We sell outdoor cooking equipment to people in flats and terraces where charcoal and gas are banned.
We need an electric patio grill with a lid, on its own wheeled cart, for that range.

1. Volume and cost: 60,000 a year, at a works cost of at most 85 dollars, packed.
2. Supply: an ordinary earthed 120 V, 15 A household outlet (NEMA 5-15), with nothing else on the circuit.
3. Cooking surface: at least 1,300 cm² in one piece, 750 to 950 mm above the ground. A further 350 cm² or more to keep food warm.
4. Heat: at least 260 °C at the cooking surface within 15 minutes, lid shut. The cook sets the heat with one hand.
5. Misuse: left on with a weather cover over it, it must limit itself, and after overheating it must not restart on its own.
6. Loads: 100 N on the cooking surface, 20 N on the keep-warm area, and 40 N of plates and tools stored below.
7. Size: at most 700 mm wide, 750 mm deep with the lid open or shut, and 1,100 mm high with it shut. At most 20 kg.
8. Moving: one person rolls it over paving, lifting no more than 100 N.
9. Stability: it stays upright when tilted 10 degrees any way, lid open or shut.
10. Lid: opens with one hand and at most 15 N, and stays open by itself.
11. Grease: at least 0.25 litre is caught, and emptied without tools.
12. Weather: it stands outside all season. Splash protection to IPX4.
13. Cleaning: the heating element comes out with a screwdriver, and no wiring is opened.
14. There must be somewhere to hang a towel and tongs.

**Design reasoning**

**What fifteen amps can heat**

The outlet gives at most 120 × 15 = 1,800 W, and I want nearly all of it. An element of 1,750 W draws 14.6 A. That leaves 0.4 A for the element's tolerance, which its purchase specification has to hold.

With so little power, mass and wall area matter. A round surface of 1,300 cm² has an edge of 1,280 mm; a rectangle of 450 × 290 mm has 1,480 mm, so 16% more wall to lose heat through. Round also lets me draw the firebox in one piece and drain it at one point. The bowl is 444 mm across its wall and 188 mm deep, and the grate is 430 mm across: 1,450 cm².

Cast iron is the usual grate. At 1,300 cm², 8 mm thick and half open, it weighs about 3.7 kg. A pressed grate of 0.8 mm steel weighs about 1.7 kg with a ring under it, and with the grill at 18.3 kg the difference of 2 kg would use up the 20 kg limit. So the grate is pressed, with 17 ribs about 12.5 mm high and 3.5 mm slots in the valleys. If 100 N at mid-span is shared by three ribs, 100 × 416 / 4 = 10,400 N·mm over 3 × 69 mm³ gives 50 MPa. One rib alone would see 150 MPa, just over the 140 MPa at which this steel may start to yield, but the metal between the slots ties it to its neighbours. A rolled ring under the grate rests on seven brackets; one front bracket taking everything sees about 94 MPa, or 130 MPa with the grate pushed 5 mm away from it. Two of them are welded to the wind shield, whose 1 mm sheet such a load twists with 100 × 13 = 1,300 N·mm. I estimate that 730 of these go to the nearer end screw, where the sheet is 36 mm high: over 12 mm³ that is 61 MPa in shear, against about 80 MPa. A fixed stop over the grate's rear edge keeps it from tipping. To take the grate out, one lifts its front some 70 mm and draws it forward.

**Heat up, grease down**

The element lies between the grate and a reflector cone. The cone returns heat and leads grease to a hole in the middle. At 30 degrees it climbs 99 mm over its 172 mm run; at 45 degrees the bowl would have to be 73 mm deeper. A second, stainless cone beneath it traps still air and keeps the bowl's floor and wall cooler. Grease falls through three holes in line into a drawn tray that slides out to the rear.

The element plugs into the control box through a window in the bowl, and two screws hold it and its baffle. It lifts out with no wiring opened. The price is that the reflector can only be wiped in place: to remove it, the brackets, element supports and wind shield must come off first.

**Controls beside a fire**

The thermostat covers 50 to 320 °C. In series with it is a 360 °C cut-out with manual reset, so an overheated grill stays off. Both bulbs share a probe under the grate. All wiring lies in a closed box that stands about 33 mm off the bowl.

Under a forgotten weather cover I estimate 240 °C at the panel's screws before the cut-out opens. That rules out polypropylene and nylon, so the panel, box and lid handle are PPS with 40% glass. It is dear, and the cost target keeps it to those three. The knob is flame-retardant PBT; wheels, hubcaps and foot caps are polypropylene.

For rain, a collar stands round the spindle inside the knob, a lip under the panel laps over the box's rim, and slots in the box's floor drain dew.

**A lid that holds itself up**

A lift-off lid needs somewhere to be put while it is hot, and a spring or stay is another part that rusts. I hinge the lid on two shoulder screws behind the bowl's middle and let it go past centre. It opens 99 degrees and rests on two silicone bumpers. At about 2.3 kg, lifting takes roughly 23 N × 180 / 468 = 9 N at the handle. Open, its weight lies some 80 mm behind the hinge, so it also stays up on a 10 degree slope. The lid is cut away at the back to swing; a wind shield closes that gap and carries the hinges, the warming rack, the grate's stop and two of its brackets. A 2 mm strap round the cut-away leads the stop's force to the hinges.

**Standing and rolling**

A central column would stand where the grease comes down. Four castors would need brakes. I use two leg sets that lean together under the bowl, an arched foot in front and two 146 mm wheels behind. The foot's friction is the only brake, so the grill shouldn't be parked on a steep drive. A hot one could roll away there, so a label on the cart's base and the instructions keep it to level ground; the slope at which the foot starts to slide has to be tested, and if it proves slight, the wheels need a lock.

The legs are 40 × 1.2 mm tube. A folded base ties them low down, and a strap ties them at the top on the right. The wire shelf's two 5 mm rods lie in holes in the legs. With 40 N spread over them, 20 × 319 / 8 = 800 N·mm on 12.3 mm³ is 65 MPa. A pile at the middle of one rod gives 40 × 319 / 4 / 12.3 = 260 MPa, over the steel's 235 MPa, so the rods must be thicker.

To roll it, one lifts the panel: 180 N × 257 / 597 = 77 N. The panel's screws alone would take that badly, so two stays tie the box to the bowl 98 mm lower, with about 46 N each.

**Sixty thousand a year**

That volume pays for tools throughout. Bowl, lid, reflector and tray are drawn, with generous radii, and enamelled. Enamelled carbon steel costs less than stainless sheet, which I keep for the heat shield, baffle, element supports and bezel. Small brackets come from progressive dies; one pressing serves eleven places, seven under the grate, one over its rear edge and three under the rack. Legs are sawn, coped or bent, drilled, welded and powder-coated. Element, thermostat, cut-out, probe, thermometer and cord are bought.

Assembly starts with welding and coating the leg sets, shelf and rack. The sets are joined with the shelf between them, then wheels go on. The control box is wired open on the bench and closed by the panel. Towel bar, cones, supports, wind shield and controls are fitted to the bowl, which drops onto the cart on seven weld studs. The element and baffle, grate, rack, lid and tray follow.

**Against the brief**

1. Volume: the processes suit it, but their capacity isn't worked out. Works cost: not costed; that must be done, with packing, before release.
2. Supply: 14.6 A nominal, met only if the element is bought to at most 50 W over; its specification doesn't say so yet.
3. Surfaces: met. The grate is 1,450 cm² with its crests at 839 mm; the rack has about 430 cm².
4. Heat: to be tested. Warming some 8 kg of steel by 240 K takes 8 × 0.48 × 240 = 920 kJ, or 9 minutes before losses. I estimate 315 °C at full power. One knob sets it.
5. Misuse: the cut-out cannot reset itself; the temperatures are to be tested. The box also holds a nylon strain relief and 105 °C cord, so the heat inside it must be worked out, and these parts changed if it is too much for them.
6. Loads: met cold, except by a pile over one shelf rod; not shown hot. On five brackets the loose grate would tip when pressed at its very edge with 100 N, midway between two of them, since 100 N × 47 mm outweighs its own 17 N × 168 mm. That could throw hot food at the cook. Two more brackets at the rear leave 100 N × 24 mm there, against 17 N × 191 mm. In front the baffle leaves no room for more, and 100 N × 39 mm still outweighs 17 N × 176 mm. The stop over the rear edge takes the difference, 908 / 373 = 2.4 N, and much the same when a side is pressed; it lets the grate rise 5 mm at the rear, and about 7 mm at the far edge when a side is pressed. The grate sees 50 MPa and the evenly loaded shelf 65 MPa; the rack's front rod sees 152 MPa if only its ends hold it, against 235 MPa. Near 300 °C steel keeps about two thirds of its yield: 155 MPa for this rod, 90 MPa for the brackets and 53 MPa in shear for the wind shield. The rod just holds, with almost nothing to spare; the brackets and the wind shield must be thicker, or be shown to stay cooler.
7. Size: met. 635 mm wide over the foot caps, 680 mm deep with the lid open or shut, 993 mm high, 18.3 kg.
8. Moving: met, 77 N.
9. Stability: met by estimate. With the centre of mass 620 mm up and within 30 mm of the bowl's axis, it tips at about 16 degrees forwards, 20 backwards and 23 sideways.
10. Lid: met, about 9 N.
11. Grease: met, just over 0.3 litre to the brim, and no tools.
12. IPX4: to be tested. A season outside isn't shown; the coatings need a corrosion test and the plastics a UV test.
13. Cleaning: met for the element, with the reflector's limit above.
14. Hanging: met, by a chromed bar in front.

One more weak spot: about 0.75 m of the 1.8 m cord is used in reaching the ground, so many patios will need an outdoor extension cord. A thin one can overheat at 14.6 A, so a tag round the plug's tail and the instructions ask for an earthed outdoor one rated for at least 15 A. A longer cord on the grill would add cost and a risk of tripping, and still not reach every outlet.

design.py (build123d, millimetres) builds the pieces and their assembly, and ends with product, the parts list, where each made piece names the folder of its shop programs. Its other words: bodies: what moves as one, the first standing still; joins: how the copies of a body hold; joints: a tree, each at 0 in the pose drawn; after: joints that move first; holds_by: the pair that keeps a setting, or hand, or load; stops: copies that meet at the end of a range; cables: drawn only; order: each copy with the way it comes from, and how far; show: about six seconds of the product at work; comes_out: pulls right out; carries: the load of its use; yearly: how many are made in a year; spec: the ratings, loads, sizes and flows of such a product; turn: leaves its place by turning. Part 1 of 3:

FILE: design.py
"""Round electric patio grill on a cart: 120 V, 1750 W."""
from functools import cache
from math import acos, asin, atan2, cos, degrees, hypot, radians, sin, sqrt, tan

from build123d import *


SIDES = (-1, 1)
UP, DOWN = (Align.CENTER, Align.CENTER, Align.MIN), (Align.CENTER, Align.CENTER, Align.MAX)

# Bowl
BOWL_T, BOWL_R, BEAD_R = 1, 222, 6
FLOOR_Z, KNEE_Z, RIM_Z, FLOOR_R = 660, 755, 848, 202
BORE_R = BOWL_R - BOWL_T
BOWL_SLOPE = degrees(atan2(BOWL_R - FLOOR_R, KNEE_Z - FLOOR_Z))
DRAIN_D, CONE_SCREW_R, WALL_HOLE, WELD_NUT_H = 58, 38, 5, 3.5
BOWL = [(DRAIN_D / 2, FLOOR_Z), (FLOOR_R, FLOOR_Z, 50), (BOWL_R, KNEE_Z, 150), (BOWL_R, RIM_Z - BOWL_T, BEAD_R - BOWL_T),
        (BORE_R + 2 * BEAD_R - BOWL_T, RIM_Z - BOWL_T, BEAD_R - BOWL_T),
        (BORE_R + 2 * BEAD_R - BOWL_T, RIM_Z - 10)]  # the rim's bead is open underneath

# Cones under the element: the reflector's lip runs out to the wall, and both stand clear of the floor, which drains beneath them
CONE_SLOPE, HEAT_T, REFLECTOR_T = tan(radians(30)), 0.5, 0.6
HEAT_SHIELD = [(DRAIN_D / 2, 0), (72, 0, 10), (208, 136 * CONE_SLOPE, 5), (208, 136 * CONE_SLOPE + 9)]
REFLECTOR = [(20, 0), (48, 0, 8), (BORE_R - 1, 172 * CONE_SLOPE, 6), (BORE_R - 1, 172 * CONE_SLOPE + 9)]

# Grate, with the brackets that carry it and the element
GRATE_R, GRATE_Z, GRATE_T, RIB_PITCH, RIB_H, RIBS, VALLEY = 215, 826, 0.8, 26, 14, 17, 9
SLOT_W, SLOT_L, SLOT_PITCH = 3.5, 52, 60
RING_R, RING_H, RING_T = 208, 20, 1.5
LUG_W, LUG_T, LUG_H, LUG_HOLE, LUG_REACH, SUPPORT_REACH = 20, 2, 19, 12, 23, 70
SUPPORT_ANGLES, FRONT_LUG_ANGLES = (50, 130), (235, 305)
STOP_Z, GRATE_TIP = 846, 9  # a bracket over the grate's rear edge keeps it from tipping; the grate comes out with its front tipped up so far

# Plug-in element: its pins stand out of a window in the bowl's front, under a hood
ELEMENT_D, ELEMENT_R, ELEMENT_X, ELEMENT_Z, ELEMENT_END = 8, 165, 34, 792, -226
FLANGE_T, FLANGE_SPAN, FLANGE_LOW, FLANGE_TOP, FLANGE_ANGLE, FLANGE_SCREW_Z = 4, 28, 776, 822, 9, 815
HOOD_W, HOOD_H, HOOD_T, HOOD_END, SEAL_D, SEAL_L = 90, 22, 1, -244, 6.5, 13
PIN_D, PIN_L, EARTH_X, EARTH_END, PROBE_X, PROBE_D, PROBE_L = 4, 11, 17, -253, -8, 8, 100  # the earth pin makes contact 3 before the others
WINDOW = (HOOD_W + 2, HOOD_H + 2, 3)

# Baffle between the element and the wall that carries the controls
BAFFLE_T, BAFFLE_GAP, BAFFLE_LOW, BAFFLE_TOP, BAFFLE_SPAN, BAFFLE_ROUND, NOTCH_W = 0.6, 7, 768, 823, 60, 4, 12
BAFFLE_R = BORE_R - BAFFLE_GAP

# Wind shield and warming rack
SHIELD_T, SHIELD_LOW, SHIELD_TOP, SHIELD_VIEW = 1, 808, 919, 20
# Its end, seen along the radius at SHIELD_VIEW degrees; the top falls toward it and keeps 2.8 from the shut lid
SHIELD_END = [(-46, SHIELD_LOW), (-46, 828, 10), (38, 908, 20), (140, SHIELD_TOP)]
SHIELD_ANGLES, SHIELD_SCREW_Z = (12.5, 90, 167.5), GRATE_Z - RING_H + LUG_HOLE
WELDED_LUG_ANGLES = (38, 142)  # of the two grate brackets that are welded to the wind shield
RACK_Z, RACK_Y, RACK_R, RACK_PITCH, RACK_WIRES, RACK_D, RACK_ROD = 913, 67, 214, 18.7, 11, 3.2, 5
RACK_SPAN, RACK_LUG_ANGLES = 126, (33, 90, 147)
HOOK_WIRE, HOOK_Y, HOOK_L, HOOK_ANGLE, HOOK_HOLE = 2, 217.5, 5, 35, 6

# Lid, drawn shut: a leaning cone under a spherical crown that carries a raised panel
LID_T, LID_R, LID_SEAT, SKIRT_R, SKIRT_Z, LID_DRAFT, LID_LEAN, LID_ROUND = 0.8, 227.5, 847.7, 236, 842, 5.5, 5, 50
LID_CONE = Pos(0, 2, 850) * Rot(-LID_LEAN, 0, 0)
CROWN_R, CROWN_Y, CROWN_Z, SWELL_R, SWELL_H, SWELL_TILT = 500, 60, 985, 451, 8.5, 5
CROWN = Vector(0, CROWN_Y, CROWN_Z - CROWN_R)
SWELL = CROWN + Vector(0, 0, CROWN_R + SWELL_H - SWELL_R).rotate(Axis.X, -SWELL_TILT)
SWELL_EDGE, SWELL_Z, SWELL_RAMP = [(162, -200, 50), (186, 10, 400), (160, 148, 55)], 922, 28
SWELL_ROUND, SWELL_FADE = 4, -75  # inside radius at the top and the foot of its step, and where the step fades into the crown
# Side view of the cut-away; two bumpers on its last stretch lie on the bowl's back as the stop of the open lid
LID_TAIL = [(110, 833), (138, 855, 15), (154, 859, 4), (155, 888, 8), (186, 908, 40), (217, 929, 4), (239, 963)]
BUMPER_X, BUMPER_L, BUMPER_PAD, BUMPER_LEG, BUMPER_T, BUMPER_TILT = 17, 24, 6, 9, 2.5, 7
# Side view of the strap round the cut-away, which leads the force from the stop to the hinges
STIFFENER_T, STIFFENER_GAP = 2, 0.1
STIFFENER = [(118, 857, 6), (152, 859.5, 4), (153, 889, 10), (185, 910, 40), (216.5, 929.5, 6), (239, 964), (230, 982), (118, 902, 25)]
HINGE_Y, HINGE_Z, LID_OPEN = 168, 870, 99
HINGE_T, HINGE_W, HINGE_EAR, HINGE_LEG, HINGE_BEND, HINGE_HOLE = 2, 22, 16, 20, 41, 6.4
JOURNAL_D, JOURNAL_L, JOURNAL_HOLE = 8, 12, 8.5  # of the shoulder screws
HANDLE_R, HANDLE_W, HANDLE_H, HANDLE_WALL, HANDLE_RIBS = 119, 28, 25, 3.5, (0, 22, 41, 60, 77)
HANDLE = Pos(0, -181, 876) * Rot(3, 0, 0)  # centre of its arch
GRIP = HANDLE * Pos(0, -HANDLE_R)
HANDLE_SCREW_ANGLE, HANDLE_SCREW_Z = 33, 891
GAUGE_Y, BEZEL_T, BEZEL_SCREW = -69, 0.6, (38, -58)

# Control panel and knob
PANEL_T, PANEL_Z, PANEL_LEDGE, PANEL_SLOPE, PANEL_SKIRT, PANEL_GAP = 2.5, 831, 232, 32, 19, 3
PANEL_Y, PANEL_A, PANEL_B, NUB_Z, NUB_ANGLES = -165, 152, 173, 830, (242.5, 270, 297.5)
KNOB_Y, KNOB_R, KNOB_H, KNOB_GAP, DIAL_R, DIAL_T, KNOB_TURN, TICKS = -314, 33, 19, 1.3, 25, 0.8, 270, 6
TICK_L, TICK_W, TICK_R, KNOB_SET = 7, 2, 18.5, 200
KNOB = Pos(0, KNOB_Y, PANEL_Z + (KNOB_Y + PANEL_LEDGE) * tan(radians(PANEL_SLOPE))) * Rot(PANEL_SLOPE, 0, 0)
PAD_TOP, PAD_LOW, STAT_SIZE, STAT_SPAN, SPINDLE_D, SPINDLE_FLAT, SPINDLE_L = 0.3, -3.3, (44, 36, 30), 28, 6, 4.6, 18
COLLAR_R, COLLAR_H, LIP_T, LIP_H, LIP_X, LIP_Y = 21, 7, 2, 8, 75.7, 69.2  # they keep rain from the spindle and from the box
SOCKET_Z, CLIP_L, CLIP_T, SPRUE_Y = 2, 11, 0.4, 12
PILOT, INSERT_D, INSERT_L, INSERT_THREAD = 3.4, 6.3, 10, 8.5  # for 4.2 thread-cutting screws, and of the M4 brass inserts

# Control box: a closed tub under the panel, 33 off the bowl, that holds all wiring
BOX_RIM, BOX_CHAMFER = PANEL_T + 0.3, 14
BOX_T, BOX_DRAFT, BOX_FLOOR, BOX_FRONT, BOX_REAR, BOX_W = 2.5, 1, 732, -333, -254.5, 122  # outline at the height of the panel's ledge
EAR_W, EAR_FRONT, EAR_X, EAR_YS, EAR_Z = 150, -310, 66.5, (12, 47), -20  # the last three about the knob's axis
SNOUT_D, SNOUT_L, SOCKET_D, SOCKET_L = 13, 21, 8, 14
CORD_AT, CUTOUT_AT, CUTOUT_SIZE, CRADLE_X, CRADLE_H = (-38, -292), (39, -297), (30, 32, 28), 12, 22
VENTS, VENT_PITCH, VENT_L, VENT_W, VENT_Y = 3, 6, 16, 2.5, -308
STAY_ANGLE, STAY_SCREW_R, STAY_FOOT, STAY_HOLE_D = 10, 270, 24, 5.5
CORD_D, SLEEVE_D, CORD_CLIP_Z, CORD_CLIP_X, CORD_CLIP_T = 9.6, 4, 480, 13, 1.2

# Towel bar
BAR_D, BAR_ANGLE, BAR_Z, BAR_DROP, BAR_REACH, BAR_SLOPE, BAR_BEND = 12, 27, 720, 48, 42, 12, 24
BAR_TIP, BAR_PITCH, BAR_THREAD, BAR_HOLE = 23, 30, 7.5, 9

# Cart: each leg set lies in a plane that leans toward the bowl
TUBE_D, TUBE_WALL, LEAN, PLATE_T = 40, 1.2, 9.5, 2.5
FOOT_R, FOOT_X, CAP_L, CAP_RIVET, LEG_X = 1500, 270, 48, 11, 100
FOOT_ANGLE = degrees(asin(FOOT_X / FOOT_R))
FOOT_Z = sqrt((TUBE_D / 2) ** 2 + (CAP_L ** 2 - (TUBE_D / 2) ** 2) * (FOOT_X / FOOT_R * cos(radians(LEAN))) ** 2)  # the caps touch the floor
WHEEL_R, WHEEL_W, WHEEL_X, RECESS_R, HUB_IN, HUB_OUT, HUBCAP_R = 73, 36, 250, 46, -6.5, 24, 59
SNAP_DEPTH, SNAP_RAMP, PRONG_L, PRONG_W, PRONG_X = 7, 0.6, 11, 10, 32  # the hubcap's four prongs catch so deep in the wheel
FRONT = Pos(0, -209, FOOT_Z) * Rot(-LEAN, 0, 0)
REAR = Pos(0, 257, WHEEL_R) * Rot(LEAN, 0, 0)
REAR_X, REAR_LOW, REAR_KNEE, REAR_SPLAY, REAR_BEND, VENT_D = 219, -32, 115, 20, 120, 7
LEG_TOP = FLOOR_Z - PLATE_T
CROSS_T, CROSS_FRONT, CROSS_LOW, CROSS_TOP, CROSS_LIP = 1.5, -14, -23, 37, 11
BASE_T, BASE_W, BASE_SIDE, BASE_END, BASE_HOLE_X, BASE_HOLE, BASE_REAR_Z = 1, 244, 24, 27, 60, 17, 7
STRAP_T, STRAP_H, STRAP_Z, STRAP_BOLT, STRAP_EAR_X, STRAP_EAR_Y = 2, 44, 630, 11, 98, 118
FRONT_STUDS, REAR_STUDS, REAR_PLATE_Y, STUD_HOLE = (36, 58), [(-45, 116), (0, 140), (45, 116)], (102, 190), 8
LEG_SLEEVE, AXLE_SLEEVE = (7, 10), (11, 16)  # bore and outside; they keep the bolts from crushing the legs
AXLE_D, AXLE_IN, AXLE_THREAD, COLLAR_AF, COLLAR_T, AXLE_OUT, CLIP_AT = 10, 55, 17, 16, 4.3, 44, 38.7
SHELF_Z, SHELF_ROD, SHELF_D, SHELF_FRONT_X, SHELF_REAR_X, SHELF_Y, SHELF_PITCH = 367, 5, 4, 104, 146, -122, 42.8
SHELF_HOLE, SHELF_IN, SHELF_PEG, SHELF_BEND, SPINE_Y = 5.8, (16, 15), 39.5, 8, (-126, 182)
SET_DOWN = 0.08  # crossed wires sink into each other as they are welded
LABEL_L, LABEL_W, LABEL_T, LABEL_Y = 120, 50, 0.2, 60  # on top of the cart base, near its front

# Grease tray and rails
RAIL_X, RAIL_Y, RAIL_L, RAIL_H, RAIL_T, RAIL_WEB, RAIL_SLOT = 41, 20, 140, 64, 1, -8, 3.7
TRAY_T, TRAY_W, TRAY_L, TRAY_H, TRAY_Y, TRAY_PULL = 0.6, 62, 176, 32, 38, 160
CATCH_Y, CATCH_H, TRAY_TIP = -TRAY_L / 2 - 8, 2, 1.1  # a bead that drops in ahead of the rails; a pull lifts it out, as far as their slots let the tray tip
RAIL_HOLES = [(x, -38, 20) for x in (-38, 38)] + [(x, -15, 7) for x in range(-48, 49, 16)]


# ---------------------------------------------------------------- outlines and places

def rounded(corners):
    """The face inside corners (x, y) or (x, y, radius)."""
    points, ends = [Vector(c[:2]) for c in corners], []
    for k, (at, corner) in enumerate(zip(points, corners)):
        back, on = (points[k - 1] - at).normalized(), (points[(k + 1) % len(points)] - at).normalized()
        reach = corner[2] / tan(radians(back.get_angle(on)) / 2) if len(corner) > 2 else 0
        ends.append((at + back * reach, at + on * reach, -back))
    with BuildSketch() as face:
        with BuildLine():
            for (start, end, way), (following, _, _) in zip(ends, ends[1:] + ends[:1]):
                if (end - start).length > 1e-6:
                    TangentArc(start, end, tangent=way)
                if (following - end).length > 1e-6:
                    Line(end, following)
        make_face()
    return face.sketch


def beside(line, t):
    """The line of corners that runs t to the left of the given one."""
    ways = [(Vector(b[:2]) - Vector(a[:2])).normalized() for a, b in zip(line, line[1:])]
    other = []
    for corner, u, v in zip(line, ways[:1] + ways, ways + ways[-1:]):
        at = Vector(corner[:2]) + Vector(-u.Y - v.Y, u.X + v.X) * (t / (1 + u.dot(v)))
        other.append((at.X, at.Y, *(r - t if u.cross(v).Z > 0 else r + t for r in corner[2:])))
    return other


def sheet(line, t):
    """The section of a sheet that has one face on the line."""
    return rounded(line + beside(line, t)[::-1])


def turned(section):
    with BuildPart() as body:
        with BuildSketch(Plane.XZ):
            add(section)
        revolve(axis=Axis.Z)
    return body.part


def folded(line, t, width, corner=0):
    """A strip, as wide as given along x, that is folded along the line in y and z; its four corners are rounded."""
    with BuildPart() as strip:
        with BuildSketch(Plane.YZ):
            add(sheet(line, t))
        extrude(amount=width / 2, both=True)
        if corner:
            tips = [Vector(s * width / 2, *end[:2]) for s in SIDES for end in (line[0], line[-1])]
            short = strip.edges().filter_by(GeomType.LINE).filter_by(lambda e: abs(e.length - t) < 1e-4)
            fillet([short.sort_by_distance(tip)[0] for tip in tips], corner)
    return strip.part


def tube(path, d, wall=0):
    with BuildPart() as swept:
        with BuildSketch(Plane(path @ 0, z_dir=path % 0)):
            Circle(d / 2)
            if wall:
                Circle(d / 2 - wall, mode=Mode.SUBTRACT)
        sweep(path=path)
    return swept.part


def drill(places, d, depth=4):
    """Holes along z of each place, as deep as given to both sides."""
    with Locations(*places):
        Cylinder(d / 2, 2 * depth, mode=Mode.SUBTRACT)


def facing(at, way):
    return Plane(at, z_dir=way).location


def on_wall(angle, z, r=BOWL_R):
    """On the bowl's upright wall: z points out and y up."""
    return Rot(0, 0, angle + 90) * Pos(0, -r, z) * Rot(90, 0, 0)


def on_front(x, y=-BOWL_R):
    """At the element's height: z points out of the bowl's front."""
    return Pos(x, y, ELEMENT_Z) * Rot(90, 0, 0)


def behind(places, depth):
    """The same places, seen from the far side of something so thick."""
    return [place * Pos(0, 0, -depth) * Rot(0, 180, 0) for place in places]


def above(places, height):
    return [place * Pos(0, 0, height) for place in places]


def chord(r, width):
    """How far from the axis a flat piece stands that touches a round wall with both edges."""
    return sqrt(r ** 2 - width ** 2 / 4)


def taper_r(z):
    """The bowl's outer radius below its knee."""
    return BOWL_R - (KNEE_Z - z) * tan(radians(BOWL_SLOPE))


def lug_at(angle, z, r):
    return Rot(0, 0, angle + 90) * Pos(0, -chord(r, LUG_W), z)


def front_leg_y(z):
    return FRONT.position.Y + (z - FOOT_Z) * tan(radians(LEAN))


def rear_leg_y(z):
    return REAR.position.Y - (z - WHEEL_R) * tan(radians(LEAN))


def on_foot(x):
    """On the foot tube's centre line, in the plane of the front legs: x runs along it."""
    return Pos(0, 0, -FOOT_R * cos(radians(FOOT_ANGLE))) * Rot(0, degrees(asin(x / FOOT_R)), 0) * Pos(0, 0, FOOT_R)


def on_swell(x, y):
    way = Vector(x, y - SWELL.Y, sqrt(SWELL_R ** 2 - x ** 2 - (y - SWELL.Y) ** 2))
    return Plane(SWELL + way, x_dir=Vector(0, 1, 0).cross(way), z_dir=way).location


REARWARD = Rot(-90, 0, 0)
PANEL_HOLES = [on_wall(a, NUB_Z) for a in NUB_ANGLES]
NUBS = above(PANEL_HOLES, PANEL_GAP)
SHIELD_SCREWS = [on_wall(a, SHIELD_SCREW_Z) for a in SHIELD_ANGLES]
FLANGE_SCREWS = [on_wall(270 + s * FLANGE_ANGLE, FLANGE_SCREW_Z) for s in SIDES]
SUPPORT_Z = ELEMENT_Z - ELEMENT_D / 2
SUPPORT_SCREWS = [on_wall(a, SUPPORT_Z + LUG_HOLE) for a in SUPPORT_ANGLES]
FRONT_LUG_SCREWS = [on_wall(a, SHIELD_SCREW_Z) for a in FRONT_LUG_ANGLES]
BAR_FEET = [on_wall(270 + s * BAR_ANGLE, BAR_Z, taper_r(BAR_Z)) * Rot(BOWL_SLOPE, 0, 0) for s in SIDES]
BAR_SCREWS = [foot * Pos(0, s * BAR_PITCH / 2) for foot in BAR_FEET for s in SIDES]
CONE_SCREWS = [Pos(0, s * CONE_SCREW_R) for s in SIDES]
BOWL_HOLES = [(PANEL_HOLES + SHIELD_SCREWS + SUPPORT_SCREWS + FRONT_LUG_SCREWS, WALL_HOLE), (BAR_SCREWS + FLANGE_SCREWS + above(CONE_SCREWS, FLOOR_Z), 6)]
HOOK_X = HOOK_WIRE * RACK_PITCH
HOOK_HOLES = [on_wall(90 + s * degrees(asin(HOOK_X / BORE_R)), RACK_Z, BORE_R) for s in SIDES]
SHIELD_HOLES = [(SHIELD_SCREWS, WALL_HOLE), (HOOK_HOLES, HOOK_HOLE)]
BAFFLE_HOLES = [(above(FLANGE_SCREWS, BAFFLE_R - BOWL_R), WALL_HOLE)]
NOTCH_ANGLES = [270 + degrees(asin(x / BAFFLE_R)) for x in (-ELEMENT_X, PROBE_X, ELEMENT_X)]
STAT = KNOB * Pos(0, 0, PAD_LOW)
EARS = [KNOB * Pos(s * EAR_X, y, EAR_Z) for s in SIDES for y in EAR_YS]
BOX_BACK = BOX_REAR - (PANEL_Z - ELEMENT_Z) * tan(radians(BOX_DRAFT))
SOCKETS = [on_front(x, BOX_BACK) * Rot(0, 180, 0) for x in (-ELEMENT_X, EARTH_X, ELEMENT_X)]  # live, earth, neutral; z points to the bowl
PROBE = on_front(PROBE_X, BOX_BACK) * Rot(0, 180, 0)
STAYS = [Rot(0, 0, s * STAY_ANGLE) * Pos(0, -taper_r(BOX_FLOOR), BOX_FLOOR) for s in SIDES]
STAY_HOLE = Pos(0, taper_r(BOX_FLOOR) - STAY_SCREW_R)
STAY_SCREWS = [stay * STAY_HOLE for stay in STAYS]
BOX_HOLES = [(SOCKETS, 6.6), ([PROBE, Pos(*CUTOUT_AT, BOX_FLOOR)], 10.3), ([Pos(ear.position) for ear in above(EARS, -BOX_T / 2)], 5.4)]
GAUGE = on_swell(0, GAUGE_Y)
BEZEL_SCREWS = [on_swell(p.X, p.Y) for p in ((GAUGE * Pos(s * BEZEL_SCREW[0], BEZEL_SCREW[1], -hypot(*BEZEL_SCREW) ** 2 / 2 / SWELL_R)).position for s in SIDES)]
STUDS = [Pos(x, y, FLOOR_Z) * Rot(180, 0, 0) for x, y in REAR_STUDS + [(s * LEG_X, front_leg_y(LEG_TOP) + y) for s in SIDES for y in FRONT_STUDS]]
FRONT_BOLTS = [Pos(LEG_X + TUBE_D / 2, front_leg_y(z), z) * Rot(0, 90, 0) for z in (STRAP_Z - STRAP_BOLT, STRAP_Z + STRAP_BOLT)]
REAR_BOLTS = [Pos(STRAP_EAR_X, STRAP_EAR_Y, STRAP_Z + s * STRAP_BOLT) * Rot(0, 90, 0) for s in SIDES]
FOOT_NUTS = [on_foot(s * BASE_HOLE_X) * REARWARD * Pos(0, 0, TUBE_D / 2) for s in SIDES]
FOOT_ENDS = [on_foot(s * FOOT_X) * Rot(0, s * 90, 0) for s in SIDES]
CAP_RIVETS = [end * Pos(0, TUBE_D / 2, -CAP_RIVET) * REARWARD for end in FOOT_ENDS]
FOOT_DRAINS = [on_foot(s * LEG_X) for s in SIDES]  # under the legs
CLIP_RIVET = FRONT * Pos(-LEG_X - TUBE_D / 2, 0, CORD_CLIP_Z) * Rot(0, -90, 0) * Rot(0, 0, 90)
CROSS_HOLES = [Pos(s * BASE_HOLE_X, CROSS_FRONT + CROSS_T, BASE_REAR_Z - BASE_HOLE) * REARWARD for s in SIDES]
AXLES = [REAR * Pos(s * (REAR_X + TUBE_D / 2), 0, 0) * Rot(0, s * 90, 0) for s in SIDES]
WHEELS = above(AXLES, WHEEL_X - REAR_X - TUBE_D / 2)


# ---------------------------------------------------------------- firebox

def make_bowl():
    with BuildPart() as bowl:
        add(turned(sheet(BOWL, BOWL_T)))
        for places, d in BOWL_HOLES:
            drill(places, d)
        with BuildSketch(Plane(on_front(0))):
            RectangleRounded(*WINDOW)
        extrude(amount=10, both=True, mode=Mode.SUBTRACT)
    return bowl.part


@cache
def bowl_body(gap=0):
    """All that the bowl's wall encloses, with a gap round it."""
    return turned(rounded([(0, FLOOR_Z), *[(r + gap, *rest) for r, *rest in BOWL[1:3]], (BOWL_R + gap, 1000), (0, 1000)]))

def make_cone(line, t):  # heat shield and reflector
    with BuildPart() as cone:
        add(turned(sheet(line, t)))
        drill(CONE_SCREWS, 4.5)
    return cone.part


RIB_LINE = [(-RIBS * RIB_PITCH / 2, 0)] + [((k - RIBS // 2) * RIB_PITCH + x, z, r) for k in range(RIBS) for x, z, r in (
    ((VALLEY - RIB_PITCH) / 2, 0, 2 + GRATE_T), (0, RIB_H, 1.6), ((RIB_PITCH - VALLEY) / 2, 0, 2 + GRATE_T))] + [(RIBS * RIB_PITCH / 2, 0)]
VALLEYS = [(x, int(2 * sqrt((RING_R - 4) ** 2 - x ** 2) / SLOT_PITCH)) for x in ((k + 1 - RIBS / 2) * RIB_PITCH for k in range(RIBS - 1))]
SLOTS = [(x, (k - (count - 1) / 2) * SLOT_PITCH) for x, count in VALLEYS for k in range(count)]


def make_grate():
    with BuildPart() as grate:
        with BuildSketch(Plane.XZ):
            add(sheet(RIB_LINE, GRATE_T))
        extrude(amount=GRATE_R + 5, both=True)
        with BuildSketch():
            Circle(GRATE_R)
            with Locations(*SLOTS):
                SlotOverall(SLOT_L, SLOT_W, rotation=90, mode=Mode.SUBTRACT)
        extrude(amount=2 * RIB_H, both=True, mode=Mode.INTERSECT)
    return grate.part

def make_grate_ring():
    with BuildPart() as ring:
        Cylinder(RING_R, RING_H, align=DOWN)
        Cylinder(RING_R - RING_T, RING_H, align=DOWN, mode=Mode.SUBTRACT)
    return ring.part


def lug_line(reach):
    return [(0, LUG_H), (0, -LUG_T, 2 * LUG_T), (reach, -LUG_T)]


def make_lug(reach):  # grate bracket and element support
    with BuildPart() as lug:
        add(folded(lug_line(reach), LUG_T, LUG_W, 3))
        drill([Pos(0, 0, LUG_HOLE) * REARWARD], 4.5)
    return lug.part


def make_wind_shield():
    with BuildPart() as shield:
        with BuildSketch(Plane.XZ):
            add(sheet([(BORE_R, SHIELD_LOW), (BORE_R, SHIELD_TOP)], SHIELD_T))
        revolve(axis=Axis.Z, revolution_arc=90)
        with BuildSketch(Plane(on_wall(SHIELD_VIEW, 0))):
            add(rounded([*SHIELD_END, (SHIELD_END[-1][0], SHIELD_TOP + 5), (-90, SHIELD_TOP + 5), (-90, SHIELD_LOW)]))
        extrude(amount=-60, mode=Mode.SUBTRACT)
        mirror(about=Plane.YZ)
        for places, d in SHIELD_HOLES:
            drill(places, d)
    return shield.part


def make_baffle():  # its notches drop over the element's ends and the probe
    with BuildPart() as baffle:
        with BuildSketch(Plane.XZ.rotated((0, 0, 270 - BAFFLE_SPAN / 2))):
            add(sheet([(BAFFLE_R, BAFFLE_LOW), (BAFFLE_R, BAFFLE_TOP)], BAFFLE_T))
        revolve(axis=Axis.Z, revolution_arc=BAFFLE_SPAN)
        fillet(baffle.edges().group_by(SortBy.LENGTH)[0], BAFFLE_ROUND)
        with BuildSketch(*[Plane(on_wall(a, BAFFLE_LOW, BAFFLE_R)) for a in NOTCH_ANGLES]):
            SlotCenterToCenter(2 * (ELEMENT_Z - BAFFLE_LOW), NOTCH_W, rotation=90)
        extrude(amount=4, both=True, mode=Mode.SUBTRACT)
        for places, d in BAFFLE_HOLES:
            drill(places, d)
    return baffle.part


def make_wire(d, length):
    with BuildPart() as wire:
        Cylinder(d / 2, length, align=UP)
    return wire.part


def rack_wire_length(k):
    return round(sqrt(RACK_R ** 2 - (k * RACK_PITCH) ** 2) - RACK_Y) + 5


def make_rack_hook():
    """A wire of the rack that runs on through the wind shield and turns up behind it."""
    with BuildLine() as path:
        Line((0, RACK_Y - 2, 0), (0, HOOK_Y, 0))
        with BuildLine(Plane.YZ):
            arc = JernArc((HOOK_Y, 0), (1, 0), 2 * RACK_D, HOOK_ANGLE)
            Line(arc @ 1, arc @ 1 + (arc % 1) * HOOK_L)
    return tube(path.wire(), RACK_D)


def make_rack_bow():
    with BuildLine() as path:
        CenterArc((0, 0), RACK_R, 90 - RACK_SPAN / 2, RACK_SPAN)
    return tube(path.wire(), RACK_ROD)


RAIL = [(RAIL_WEB + 16, 0), (RAIL_WEB, 0, 2 * RAIL_T), (RAIL_WEB, RAIL_SLOT - RAIL_H, 2 * RAIL_T), (0, RAIL_SLOT - RAIL_H, RAIL_T), (0, -RAIL_H, RAIL_T), (-6.5, -RAIL_H)]


def make_tray_rail():  # the tray's flange runs in the slot along its foot
    with BuildPart() as rail:
        add(folded(RAIL, RAIL_T, RAIL_L, 2))
        for x, z, d in RAIL_HOLES:
            drill([Pos(x, RAIL_WEB, z) * REARWARD], d)
    return rail.part


CATCH = [(CATCH_Y - 6, 0), (CATCH_Y - 4, 0, 1), (CATCH_Y - 1.5, -CATCH_H, 1.6), (CATCH_Y, -CATCH_H, 1.6), (CATCH_Y + 3.5, 0, 1), (CATCH_Y + 4.2, 0)]


def tray_body(inset):
    """The tray's pan under a plate, with its faces set in from the outside."""
    with BuildPart() as pan:
        with BuildSketch(Plane.XY.offset(inset)):
            RectangleRounded(TRAY_W - 2 * inset, TRAY_L - 2 * inset, 15 - inset)
        extrude(amount=-TRAY_H, taper=2)
        fillet(pan.edges().group_by(Axis.Z)[0], 6 - inset)
        with Locations((0, 0, inset)):
            Box(TRAY_W + 90, TRAY_L + 120, 10, align=UP)
        fillet(pan.faces().filter_by(Plane.XY).sort_by(Axis.Z)[1].inner_wires()[0].edges(), 3 + inset)
        with BuildSketch(Plane.YZ):
            add(rounded([*beside(CATCH, inset), (CATCH[-1][0], 5), (CATCH[0][0], 5)]))
        extrude(amount=TRAY_W / 2 + 45, both=True)
    return pan.part


def make_grease_tray():  # the ears of its grip stop against the rails
    stop, grip = RAIL_Y + RAIL_L / 2 - TRAY_Y + 0.2, TRAY_L / 2 + 24
    half = [(RAIL_X - 1.5, CATCH_Y - 9, 5), (RAIL_X - 1.5, stop), (RAIL_X + 2, stop, 1), (RAIL_X + 2, grip, 12)]
    with BuildPart() as tray:
        add(tray_body(0))
        add(tray_body(TRAY_T), mode=Mode.SUBTRACT)
        with BuildSketch():
            add(rounded(half + [(-x, *rest) for x, *rest in half[::-1]]))
        extrude(amount=2 * TRAY_H, both=True, mode=Mode.INTERSECT)
    return tray.part


# ---------------------------------------------------------------- lid

def ball(centre, r):
    with BuildPart() as solid:
        with Locations(Pos(centre) * Rot(0, 0, 90)):
            Sphere(r)
    return solid.part


@cache
def lid_dome(inset):
    """The lid's cone and crown, with their faces set in from the outside."""
    r, taper = LID_R - inset / cos(radians(LID_DRAFT)), tan(radians(LID_DRAFT))
    with BuildPart() as dome:
        with Locations(LID_CONE * Pos(0, 0, -50) * Rot(0, 0, 90)):
            Cone(r + 50 * taper, r - 200 * taper, 250, align=UP)
        add(ball(CROWN, CROWN_R - inset), mode=Mode.INTERSECT)
        fillet(dome.edges().filter_by(GeomType.BSPLINE), LID_ROUND - inset)
        split(bisect_by=Plane.XY.offset(SKIRT_Z), keep=Keep.TOP)
    return dome.part


@cache
def lid_body(inset):
    """All under the lid's skin: the dome with its skirt and its raised panel."""
    with BuildPart() as swell:
        with BuildSketch(Plane.XY.offset(SWELL_Z)):
            add(rounded(SWELL_EDGE + [(-x, y, corner) for x, y, corner in SWELL_EDGE[::-1]]))
            if inset:
                offset(amount=-inset / cos(radians(SWELL_RAMP)))
        extrude(amount=72, taper=SWELL_RAMP)
        add(ball(SWELL, SWELL_R - inset), mode=Mode.INTERSECT)
        top = swell.faces().filter_by(GeomType.SPHERE)
        fillet(top.edges().filter_by(lambda e: e.bounding_box().max.Z > SWELL_Z + 1), SWELL_ROUND + LID_T - inset)
    with BuildPart() as body:
        add(lid_dome(inset))
        step = LID_SEAT + LID_T - inset  # of the skirt, which laps over the bowl's bead
        add(turned(rounded([(0, step), (SKIRT_R - inset, step, 2 + LID_T - inset), (SKIRT_R - inset, step - 20), (0, step - 20)])).rotate(Axis.Z, 90))
        fillet(body.edges().filter_by(GeomType.ELLIPSE), 2 + inset)
        add(swell.part)
        fade = Plane.XZ.offset(-SWELL_FADE)
        front = body.part.split(fade, Keep.TOP)
        split(bisect_by=fade, keep=Keep.BOTTOM)
        crown = body.faces().filter_by(GeomType.SPHERE).sort_by(SortBy.AREA)[0]
        fillet(crown.edges().sort_by(Axis.Z)[-1], SWELL_ROUND + inset)
        add(front)
    return body.part


@cache
def handle_screws():
    rays = [Axis((0, 0, HANDLE_SCREW_Z), Vector(0, -1).rotate(Axis.Z, s * HANDLE_SCREW_ANGLE)) for s in SIDES]
    return [facing(*min(lid_body(0).find_intersection_points(ray), key=lambda hit: hit[0].Y)) for ray in rays]


def lid_holes():
    return [(handle_screws() + BEZEL_SCREWS, 4.5), ([GAUGE], 6.6)]


def make_lid():
    with BuildPart() as lid:
        add(lid_body(0))
        add(lid_body(LID_T), mode=Mode.SUBTRACT)
        split(bisect_by=Plane.XY.offset(SKIRT_Z), keep=Keep.TOP)
        with BuildSketch(Plane.YZ):
            add(rounded([*LID_TAIL, (LID_TAIL[-1][0], LID_TAIL[0][1])]))
        extrude(amount=SKIRT_R, both=True, mode=Mode.SUBTRACT)
        for places, d in lid_holes():
            drill(places, d)
    return lid.part


def make_lid_stiffener():
    with BuildPart() as stiffener:
        with BuildSketch(Plane.YZ):
            add(rounded(STIFFENER))
        extrude(amount=SKIRT_R, both=True)
        add(lid_dome(-STIFFENER_GAP - STIFFENER_T), mode=Mode.INTERSECT)
        add(lid_dome(-STIFFENER_GAP), mode=Mode.SUBTRACT)
    return stiffener.part


@cache
def bumper_seats():
    """On the edge of the cut-away: x runs along it, y into the lid and z out of its skin."""
    start, end = (Vector(0, *corner[:2]) for corner in LID_TAIL[-2:])
    rays = [Axis(start + Vector(s * BUMPER_X, 0, 0), end - start) for s in SIDES]
    hits = [max(lid_dome(0).find_intersection_points(ray), key=lambda hit: hit[0].Y) for ray in rays]
    return [Plane(at, x_dir=Vector(1, 0, 0).cross(end - start).cross(out), z_dir=out).location * Rot(-BUMPER_TILT, 0, 0) for at, out in hits]


def handle_section(inset):
    low, half, top = -inset / 2, HANDLE_W / 2 - inset, HANDLE_H - inset
    return rounded([(HANDLE_R - half, low), (HANDLE_R + half, low), (HANDLE_R + half - 1, top, 10 - inset), (HANDLE_R - half + 1, top, 10 - inset)])


def handle_moulding():
    """Its origin is the middle of the grip."""
    with BuildPart() as pockets:
        add(turned(handle_section(HANDLE_WALL)).rotate(Axis.Z, 90))
        for angle in {s * a for a in HANDLE_RIBS for s in SIDES}:
            with BuildSketch(Plane.XZ.rotated((0, 0, angle))):
                add(rounded([(-1.6, -5), (1.6, -5), (2.1, HANDLE_H), (-2.1, HANDLE_H)]))
            extrude(amount=HANDLE_R + HANDLE_W, mode=Mode.SUBTRACT)
        ends = pockets.faces().filter_by(GeomType.PLANE).filter_by(Axis.Z, reverse=True)
        fillet(ends.edges().filter_by(lambda e: e.bounding_box().max.Z > 0), 2.5)
        for screw in handle_screws():  # bosses
            at = HANDLE.inverse() * screw
            way = at.z_axis.direction
            with BuildPart(mode=Mode.SUBTRACT):
                with BuildSketch(Plane(at.position - way * 8, x_dir=Vector(0, 0, 1).cross(way), z_dir=way)):
                    add(rounded([(-5.3, -5.3, 5), (5.3, -5.3, 5), (5.7, 20), (-5.7, 20)]))
                extrude(amount=3 * INSERT_L)
                split(bisect_by=Plane(at.position + way * (INSERT_L + 3), z_dir=(way.X, way.Y, -0.02)), keep=Keep.BOTTOM)
    with BuildPart() as handle:
        add(turned(handle_section(0)).rotate(Axis.Z, 90))
        add(pockets.part, mode=Mode.SUBTRACT)
        split(bisect_by=Plane.XZ.offset(-30), keep=Keep.TOP)
        add(HANDLE.inverse() * lid_body(0), mode=Mode.SUBTRACT)
    return Pos(0, HANDLE_R) * handle.part


def make_handle():
    with BuildPart() as handle:
        add(handle_moulding())
        drill([GRIP.inverse() * screw for screw in handle_screws()], INSERT_D, INSERT_L)
    return handle.part


def bezel_line():
    """A seat for the thermometer, a bead round it, and a brim that lies on the lid under its two screws."""
    r = hypot(*BEZEL_SCREW)
    brim = lambda at: (r ** 2 / 2 - r * at) / SWELL_R + 0.05
    return [(3.3, 0), (28, 0, 2), (33, 3, 3), (42, brim(42), 3), (90, brim(90))]


def make_bezel():
    x, y = BEZEL_SCREW
    with BuildPart() as bezel:
        add(turned(sheet(bezel_line(), BEZEL_T)))
        with BuildSketch():
            add(rounded([(-x - 11, y - 11, 11), (x + 11, y - 11, 11), (x + 9, 47, 45), (-x - 9, 47, 45)]))
        extrude(amount=20, both=True, mode=Mode.INTERSECT)
        drill([GAUGE.inverse() * screw for screw in BEZEL_SCREWS], 4.5)
    return bezel.part


BEND = radians(HINGE_BEND)
HINGE_LINE = [(-HINGE_EAR - HINGE_LEG * cos(BEND), HINGE_LEG * sin(BEND)), (-HINGE_EAR, 0, 2 * HINGE_T), (HINGE_W / 2, 0)]
# One bracket lies on the wind shield, and one, tipped to the lid's draft, on the lid's stiffener
INNER_EAR = (BORE_R - (HINGE_Y - HINGE_EAR) * sin(BEND)) / cos(BEND)
EAR_TIP = degrees(asin(sin(radians(LID_DRAFT)) / sin(BEND))) - LID_LEAN
OUTER_EAR = (LID_R * cos(radians(LID_DRAFT)) + STIFFENER_GAP + STIFFENER_T + sin(BEND) * (HINGE_EAR - (
    Vector(0, HINGE_Y, HINGE_Z) - LID_CONE.position).dot(Vector(0, 1, 0).rotate(Axis.X, EAR_TIP)))) / cos(BEND)


def on_hinge(x, tip=0):
    return [Pos(s * x, HINGE_Y, HINGE_Z) * Rot(tip, 0, 0) * Rot(0, s * 90, 0) for s in SIDES]


def make_hinge_bracket(hole):
    with BuildPart() as bracket:
        add(folded(HINGE_LINE, HINGE_T, HINGE_W, 7))
        drill([Pos()], hole)
    return bracket.part


# ---------------------------------------------------------------- controls

def under_panel(drop):
    """All below the panel's ledge and slope, when these are lowered so far."""
    top = [(0, PANEL_Z), (PANEL_LEDGE, PANEL_Z, 25), (480, PANEL_Z - (480 - PANEL_LEDGE) * tan(radians(PANEL_SLOPE)))]
    low = beside(top, -drop)
    return turned(rounded([*low, (low[-1][0], 560), (0, 560)])).rotate(Axis.Z, 90)


@cache
def panel_body(inset):
    with BuildPart() as body:
        for z, more in ((PANEL_Z + 10, -1), (PANEL_Z - 110, 11)):
            with BuildSketch(Plane((0, PANEL_Y, z), x_dir=(0, 1, 0), z_dir=(0, 0, 1))):
                Ellipse(PANEL_B + more - inset, PANEL_A + more - inset)
        loft()
        add(under_panel(inset), mode=Mode.INTERSECT)
        side = body.faces().filter_by(GeomType.BSPLINE)[0]
        fillet(side.edges().filter_by(lambda e: e.bounding_box().min.Z > PANEL_Z - 100), 5 - inset)
    return body.part


def panel_lip():
    """It laps over the back and the sides of the control box, and the water drips off it."""
    with BuildPart() as lip:
        for z, wall, way, mode in ((0, LIP_T, -1, Mode.ADD), (-25, 0, 1, Mode.SUBTRACT)):
            with BuildSketch(Plane.XY.offset(z)):
                with Locations((0, LIP_Y - 70)):
                    RectangleRounded(2 * (LIP_X + wall), 2 * (70 + wall), 4 + wall)
            extrude(amount=25 * way, taper=1, mode=mode)
        add(KNOB.inverse() * under_panel(PANEL_T + LIP_H), mode=Mode.SUBTRACT)
    return lip.part


def panel_moulding():
    """Drawn about the knob's axis, along which it leaves its mould."""
    with BuildPart() as shell:
        add(KNOB * panel_lip())
        with Locations(*NUBS):
            Cylinder(5.5, 50)
        with Locations(*EARS):  # bosses of the control box
            Cone(4.2, 4.5, -EAR_Z, align=UP)
            Cylinder(PILOT / 2, 15, align=UP, mode=Mode.SUBTRACT)
        add(panel_body(PANEL_T / 2), mode=Mode.INTERSECT)
        add(panel_body(0) - panel_body(PANEL_T) - under_panel(PANEL_SKIRT * cos(radians(PANEL_SLOPE))))
        with Locations(*NUBS):
            add(turned(rounded([(0, -2), (5.5, -2), (5.5, 13, 3), (0, 13)])))
        add(bowl_body(PANEL_GAP), mode=Mode.SUBTRACT)
    with BuildPart() as panel:
        add(KNOB.inverse() * shell.part)
        add(turned(rounded([(0, PAD_LOW), (COLLAR_R - 2, PAD_LOW), (COLLAR_R, -1.5), (COLLAR_R - 0.2, COLLAR_H), (COLLAR_R - 1.8, COLLAR_H),
                            (COLLAR_R - 2, PAD_TOP, 0.5), (0, PAD_TOP)])))  # seat of the thermostat, with a collar inside the knob
        with BuildSketch(Plane.XY.offset(-1)):  # pointer behind the knob
            with Locations((0, KNOB_R + 4)):
                SlotOverall(6, TICK_W, rotation=90)
        extrude(amount=1.8, taper=5)
        with Locations((0, SPRUE_Y, PAD_TOP)):  # stub of the sprue, under the knob
            Cone(2.5, 2.4, COLLAR_H - PAD_TOP, align=UP)
        drill([Pos()], SPINDLE_D + 1)
        drill([Pos(s * STAT_SPAN / 2, 0) for s in SIDES], 4.3)
    return panel.part


def make_control_panel():
    with BuildPart() as panel:
        add(panel_moulding())
        drill([KNOB.inverse() * nub for nub in NUBS], INSERT_D, INSERT_L)
    return panel.part


def tub(width, front, corner, inset):
    x, front, rear = width / 2 - inset, front + inset, BOX_REAR - inset
    with BuildPart() as body:
        with BuildSketch(Plane.XY.offset(PANEL_Z)):
            add(rounded([(-x, front, corner - inset), (x, front, corner - inset), (x, rear, 8 - inset), (-x, rear, 8 - inset)]))
        extrude(amount=BOX_FLOOR + inset - PANEL_Z, taper=BOX_DRAFT)
        fillet(body.edges().group_by(Axis.Z)[0], 4 - inset)
    return body.part


def box_body(inset):
    """The tub, which steps out at both sides to the ledges for its screws, and is chamfered under its front."""
    with BuildPart() as body:
        add(tub(EAR_W, EAR_FRONT, 8, inset))
        split(bisect_by=Plane(KNOB).offset(EAR_Z - BOX_T + inset), keep=Keep.TOP)
        add(tub(BOX_W, BOX_FRONT, 20, inset))
        split(bisect_by=Plane((0, BOX_FRONT + BOX_CHAMFER, BOX_FLOOR), z_dir=(0, 1, 1)).offset(inset), keep=Keep.TOP)
    return body.part

def make_control_box():
    with BuildPart() as box:
        with BuildSketch(Plane((0, BOX_FRONT + 1, BOX_FLOOR + 1))):  # cradle in which the thermostat is wired, before the panel goes on
            with GridLocations(2 * CRADLE_X, 0, 2, 1):
                Rectangle(2.2, 46, align=(Align.CENTER, Align.MIN))
        extrude(amount=CRADLE_H, taper=0.5)
        with Locations(STAT):
            Box(STAT_SIZE[0], STAT_SIZE[1] + 0.6, STAT_SIZE[2] + 0.3, align=DOWN, mode=Mode.SUBTRACT)
        add(box_body(BOX_T / 2), mode=Mode.INTERSECT)
        add(box_body(0) - box_body(BOX_T))
        add(under_panel(BOX_RIM), mode=Mode.INTERSECT)
        with Locations(*above(STAY_SCREWS, 1)):
            Cone(4.4, 4.1, 13.5, align=UP)
        drill(STAY_SCREWS, PILOT, 12.5)
        with Locations(*SOCKETS):  # the sockets lie 7 deep in their snouts, out of a finger's reach
            add(turned(rounded([(0, -1), (SNOUT_D / 2 + 0.3, -1), (SNOUT_D / 2, SNOUT_L), (0, SNOUT_L)])))
            add(turned(rounded([(0, 0), (SOCKET_D / 2, 0), (SOCKET_D / 2, SOCKET_L), (SOCKET_D / 2 + 0.4, SNOUT_L), (0, SNOUT_L)])), mode=Mode.SUBTRACT)
        for places, d in BOX_HOLES:
            drill(places, d)
        with BuildSketch(Plane((0, VENT_Y, BOX_FLOOR))):  # dew drains here
            with GridLocations(VENT_PITCH, 0, VENTS, 1):
                SlotOverall(VENT_L, VENT_W, rotation=90)
        with BuildSketch(Plane((*CORD_AT, BOX_FLOOR))):  # hole with two flats for a 15.9 strain relief bushing
            Circle(15.9 / 2)
            Rectangle(20, 14.3, mode=Mode.INTERSECT)
        extrude(amount=BOX_T + 1, mode=Mode.SUBTRACT)
    return box.part


STAY = [(STAY_FOOT * tan(radians(BOWL_SLOPE)), -STAY_FOOT), (0, 0, 2 * LUG_T), (STAY_HOLE.position.Y - 8, 0)]


def make_box_stay():  # it ties the box's floor to the bowl, so that the panel bears a lift
    with BuildPart() as stay:
        add(folded(STAY, LUG_T, LUG_W, 3))
        drill([STAY_HOLE], STAY_HOLE_D)
    return stay.part


def spindle_section():
    """6 mm control spindle with a 4.6 flat."""
    with BuildSketch() as section:
        Circle(SPINDLE_D / 2)
        split(bisect_by=Plane.XZ.offset(SPINDLE_D / 2 - SPINDLE_FLAT), keep=Keep.TOP)
    return section.sketch

def make_knob():
    seat = KNOB_H - DIAL_T
    with BuildPart() as knob:
        add(turned(rounded([(KNOB_R, 0), (KNOB_R - 1.5, KNOB_H, 6), (DIAL_R + 0.25, KNOB_H), (DIAL_R + 0.25, seat), (0, seat), (0, SOCKET_Z), (5.5, SOCKET_Z),
                            (5.8, seat - 2.5, 0.8), (KNOB_R - 3.8, seat - 2.5, 3), (KNOB_R - 2.5, 0)])))
        with BuildSketch():
            add(spindle_section())
            offset(amount=CLIP_T + 0.08)
        extrude(amount=SOCKET_Z + CLIP_L + 1, taper=0.5, mode=Mode.SUBTRACT)  # socket for the spring clip, whose barbs take up the draft
    return knob.part


TICK_ANGLES = [90 - KNOB_SET + k * KNOB_TURN / (TICKS - 1) for k in range(TICKS)]


def make_dial():
    with BuildPart() as dial:
        Cylinder(DIAL_R, DIAL_T, align=DOWN)
        with BuildSketch():
            with Locations(*[Rot(0, 0, a) * Pos(TICK_R, 0) for a in TICK_ANGLES]):  # off and five settings, pierced
                SlotOverall(TICK_L, TICK_W)
        extrude(amount=-DIAL_T, mode=Mode.SUBTRACT)
    return dial.part


def towel_bar_corners():
    """Along the right-hand half of its centre line: the tip, the knee, the start of the bow, and the bow's middle."""
    tip, knee = ((BAR_FEET[1] * Pos(0, y, BAR_D / 2)).position for y in (BAR_TIP, -BAR_DROP))
    way = Vector(0, -1, 0).rotate(Axis.X, BAR_SLOPE)
    start = knee + way * BAR_REACH
    return tip, knee, start, start + way * start.X - Vector(start.X, 0, 0)


def make_towel_bar():
    tip, knee, start, middle = towel_bar_corners()
    with BuildLine() as path:
        FilletPolyline(tip, knee, start, radius=BAR_BEND)
        TangentArc(start, middle, tangent=start - knee)
    with BuildPart() as bar:
        add(tube(path.wire(), BAR_D))
        chamfer(bar.faces().filter_by(GeomType.PLANE).sort_by(Axis.Z)[-1].edges(), 1)
        mirror(about=Plane.YZ)
        drill(BAR_SCREWS, 5, BAR_THREAD)  # two blind M5 threads in each end
        drill(BAR_SCREWS, 4.2, BAR_HOLE)
    return bar.part


# ---------------------------------------------------------------- cart

def make_foot_tube():
    with BuildLine() as path:
        ThreePointArc(*(on_foot(x).position for x in (-FOOT_X, 0, FOOT_X)))
    with BuildPart() as foot:
        add(tube(path.wire(), TUBE_D, TUBE_WALL))
        drill(FOOT_NUTS, 9)
        drill(CAP_RIVETS, 4.25)
        drill(FOOT_DRAINS, VENT_D, TUBE_D / 2 + 2)
    return foot.part


def make_foot_cap():
    r, spigot = TUBE_D / 2, TUBE_D / 2 - TUBE_WALL - 0.25
    with BuildPart() as cap:
        with BuildSketch(Plane.XZ):
            Ellipse(r, CAP_L)
            Ellipse(spigot - 3, CAP_L - 3.5, mode=Mode.SUBTRACT)
            Rectangle(r, CAP_L, align=Align.MIN, mode=Mode.INTERSECT)
            add(rounded([(spigot - 3, 0), (spigot - 2.75, -20), (spigot - 0.25, -20, 1), (spigot, 0)]))  # spigot
        revolve(axis=Axis.Z)
        drill([Pos(0, spigot, -CAP_RIVET) * REARWARD], 4.5, 5)
    return cap.part


def shelf_hole(side, front):
    """Where a rod of the shelf enters a leg; z points out of the leg."""
    x, y = (SHELF_FRONT_X, front_leg_y(SHELF_Z) + TUBE_D / 2) if front else (SHELF_REAR_X, rear_leg_y(SHELF_Z) - TUBE_D / 2)
    return facing((side * x, y, SHELF_Z + (SHELF_HOLE - SHELF_ROD) / 2), (0, 1 if front else -1, 0))


LEG_FOOT, COPE_Z = on_foot(LEG_X).position.Z, 8


def front_leg_at(side):
    return FRONT * Pos(side * LEG_X, 0, LEG_FOOT)


def front_leg_holes(side):
    """Places, diameter, and depth to each side: the cope for the foot, the shelf's hole, and the sleeves of the strap's bolts or the cord clip's rivet."""
    own = front_leg_at(side).inverse()
    holes = [([own * FRONT * on_foot(side * LEG_X) * Rot(0, 90, 0)], TUBE_D, 24), ([own * shelf_hole(side, True)], SHELF_HOLE, 6)]
    return holes + [([own * bolt for bolt in above(FRONT_BOLTS, -TUBE_D / 2)], LEG_SLEEVE[1] + 0.25, 22) if side > 0 else ([own * CLIP_RIVET], 4.25, 4)]


def make_front_leg(side):
    with BuildPart() as leg:
        with BuildSketch(Plane.XY.offset(COPE_Z)):
            Circle(TUBE_D / 2)
            Circle(TUBE_D / 2 - TUBE_WALL, mode=Mode.SUBTRACT)
        extrude(amount=LEG_TOP)
        split(bisect_by=Plane(front_leg_at(side).inverse() * Pos(0, 0, LEG_TOP)), keep=Keep.BOTTOM)
        for hole in front_leg_holes(side):
            drill(*hole)
    return leg.part


REAR_UPPER = ((LEG_TOP - WHEEL_R) / cos(radians(LEAN)) - REAR_KNEE) / cos(radians(REAR_SPLAY)) + 11  # from the knee, before it is mitred


def rear_leg_corners(side):
    knee = Vector(side * REAR_X, 0, REAR_KNEE)
    return Vector(side * REAR_X, 0, REAR_LOW), knee, knee + Vector(0, 0, REAR_UPPER).rotate(Axis.Y, -side * REAR_SPLAY)


def rear_leg_holes(side):
    return [([Pos(side * REAR_X, 0, 0) * Rot(0, 90, 0)], AXLE_SLEEVE[1] + 0.25, 22), ([REAR.inverse() * shelf_hole(side, False)], SHELF_HOLE, 6),
            ([Pos(side * REAR_X, -TUBE_D / 2, 0) * Rot(90, 0, 0)], VENT_D, 4)]


def make_rear_leg(side):
    with BuildLine() as path:
        FilletPolyline(*rear_leg_corners(side), radius=REAR_BEND)
    with BuildPart() as leg:
        add(tube(path.wire(), TUBE_D, TUBE_WALL))
        split(bisect_by=Plane(REAR.inverse() * Pos(0, 0, LEG_TOP)), keep=Keep.BOTTOM)
        for hole in rear_leg_holes(side):
            drill(*hole)
    return leg.part


def make_sleeve(bore, d):
    with BuildPart() as sleeve:
        Cylinder(d / 2, TUBE_D, align=DOWN)
        Hole(bore / 2)
    return sleeve.part


CROSS = [(CROSS_LIP, CROSS_TOP), (CROSS_FRONT, CROSS_TOP, 2 * CROSS_T), (CROSS_FRONT, CROSS_LOW, 2 * CROSS_T), (CROSS_LIP, CROSS_LOW)]
CROSS_L = 2 * (REAR_X - chord(TUBE_D / 2, 2 * CROSS_LIP))


def make_cross_member():
    with BuildPart() as cross:
        add(folded(CROSS, CROSS_T, CROSS_L))
        drill([Pos(s * REAR_X, 0) for s in SIDES], TUBE_D, CROSS_TOP)  # coped for the legs
        drill(CROSS_HOLES, 6.6)
    return cross.part


FRONT_PLATE = [(-26, -26, 22), (26, -26, 22), (26, 20, 20), (12, FRONT_STUDS[1] + 11, 8), (-12, FRONT_STUDS[1] + 11, 8), (-26, 20, 20)]


def make_front_plate():
    with BuildPart() as plate:
        with BuildSketch():
            add(rounded(FRONT_PLATE))
        extrude(amount=PLATE_T)
        drill([Pos(0, y) for y in FRONT_STUDS], STUD_HOLE)
    return plate.part


# The rear plate and the strap are drawn across the cart: their y is its x, and their x its -y and z
REAR_PLATE_AT = Pos(0, sum(REAR_PLATE_Y) / 2, LEG_TOP) * Rot(0, 0, -90)
REAR_PLATE = [(-76, 0), (STRAP_EAR_X - PLATE_T, 0, PLATE_T), (STRAP_EAR_X - PLATE_T, STRAP_Z - STRAP_H / 2 - LEG_TOP)]
REAR_PLATE_HOLES = [([REAR_PLATE_AT.inverse() * p for p in places], d) for places, d in ((STUDS[:len(REAR_STUDS)], STUD_HOLE), (REAR_BOLTS, 6.6))]
STRAP_AT = Pos(0, 0, STRAP_Z) * Rot(0, 90, 0)
STRAP = [(front_leg_y(STRAP_Z) - 11, LEG_X + TUBE_D / 2), (30, LEG_X + TUBE_D / 2, STRAP_T), (60, STRAP_EAR_X, 2 * STRAP_T), (STRAP_EAR_Y + 12, STRAP_EAR_X)]
STRAP_HOLES = [([STRAP_AT.inverse() * bolt for bolt in FRONT_BOLTS + REAR_BOLTS], 6.6)]


def make_rear_plate():
    with BuildPart() as plate:
        add(folded(REAR_PLATE, PLATE_T, REAR_PLATE_Y[1] - REAR_PLATE_Y[0], 8))
        for places, d in REAR_PLATE_HOLES:
            drill(places, d)
    return plate.part


def make_cart_strap():
    with BuildPart() as strap:
        add(folded(STRAP, STRAP_T, STRAP_H, 5))
        drill(*STRAP_HOLES[0])
    return strap.part


# The base runs from the rivet nuts of the foot up to the cross member; its end flanges lie flat on both
BASE_FRONT, BASE_REAR = FRONT * Pos(0, TUBE_D / 2 + 1.5, FOOT_NUTS[0].position.Z + BASE_HOLE), REAR * Pos(0, CROSS_FRONT, BASE_REAR_Z)
BASE_RUN = BASE_REAR.position - BASE_FRONT.position
BASE_AT = Pos(BASE_FRONT.position) * Rot(degrees(atan2(BASE_RUN.Z, BASE_RUN.Y)), 0, 0)
BASE_TIPS = [tuple((BASE_AT.inverse() * end * Pos(0, 0, -BASE_END)).position)[1:] for end in (BASE_REAR, BASE_FRONT)]
BASE_ALONG = [BASE_TIPS[0], (BASE_RUN.length, 0, 2 * BASE_T), (0, 0, 2 * BASE_T), BASE_TIPS[1]]
BASE_ACROSS = [(BASE_W / 2, -BASE_SIDE), (BASE_W / 2, 0, 2 * BASE_T), (-BASE_W / 2, 0, 2 * BASE_T), (-BASE_W / 2, -BASE_SIDE)]
BASE_RELIEF, BASE_TAB_W = 4, BASE_W - 8
BASE_SCREWS, CLINCH_NUTS = above([FRONT * nut for nut in FOOT_NUTS], 1.5 + BASE_T), behind([REAR * hole for hole in CROSS_HOLES], CROSS_T + BASE_T)
BASE_HOLES = [([BASE_AT.inverse() * p for p in places], d) for places, d in ((BASE_SCREWS, 6.6), (CLINCH_NUTS, 8.7))]
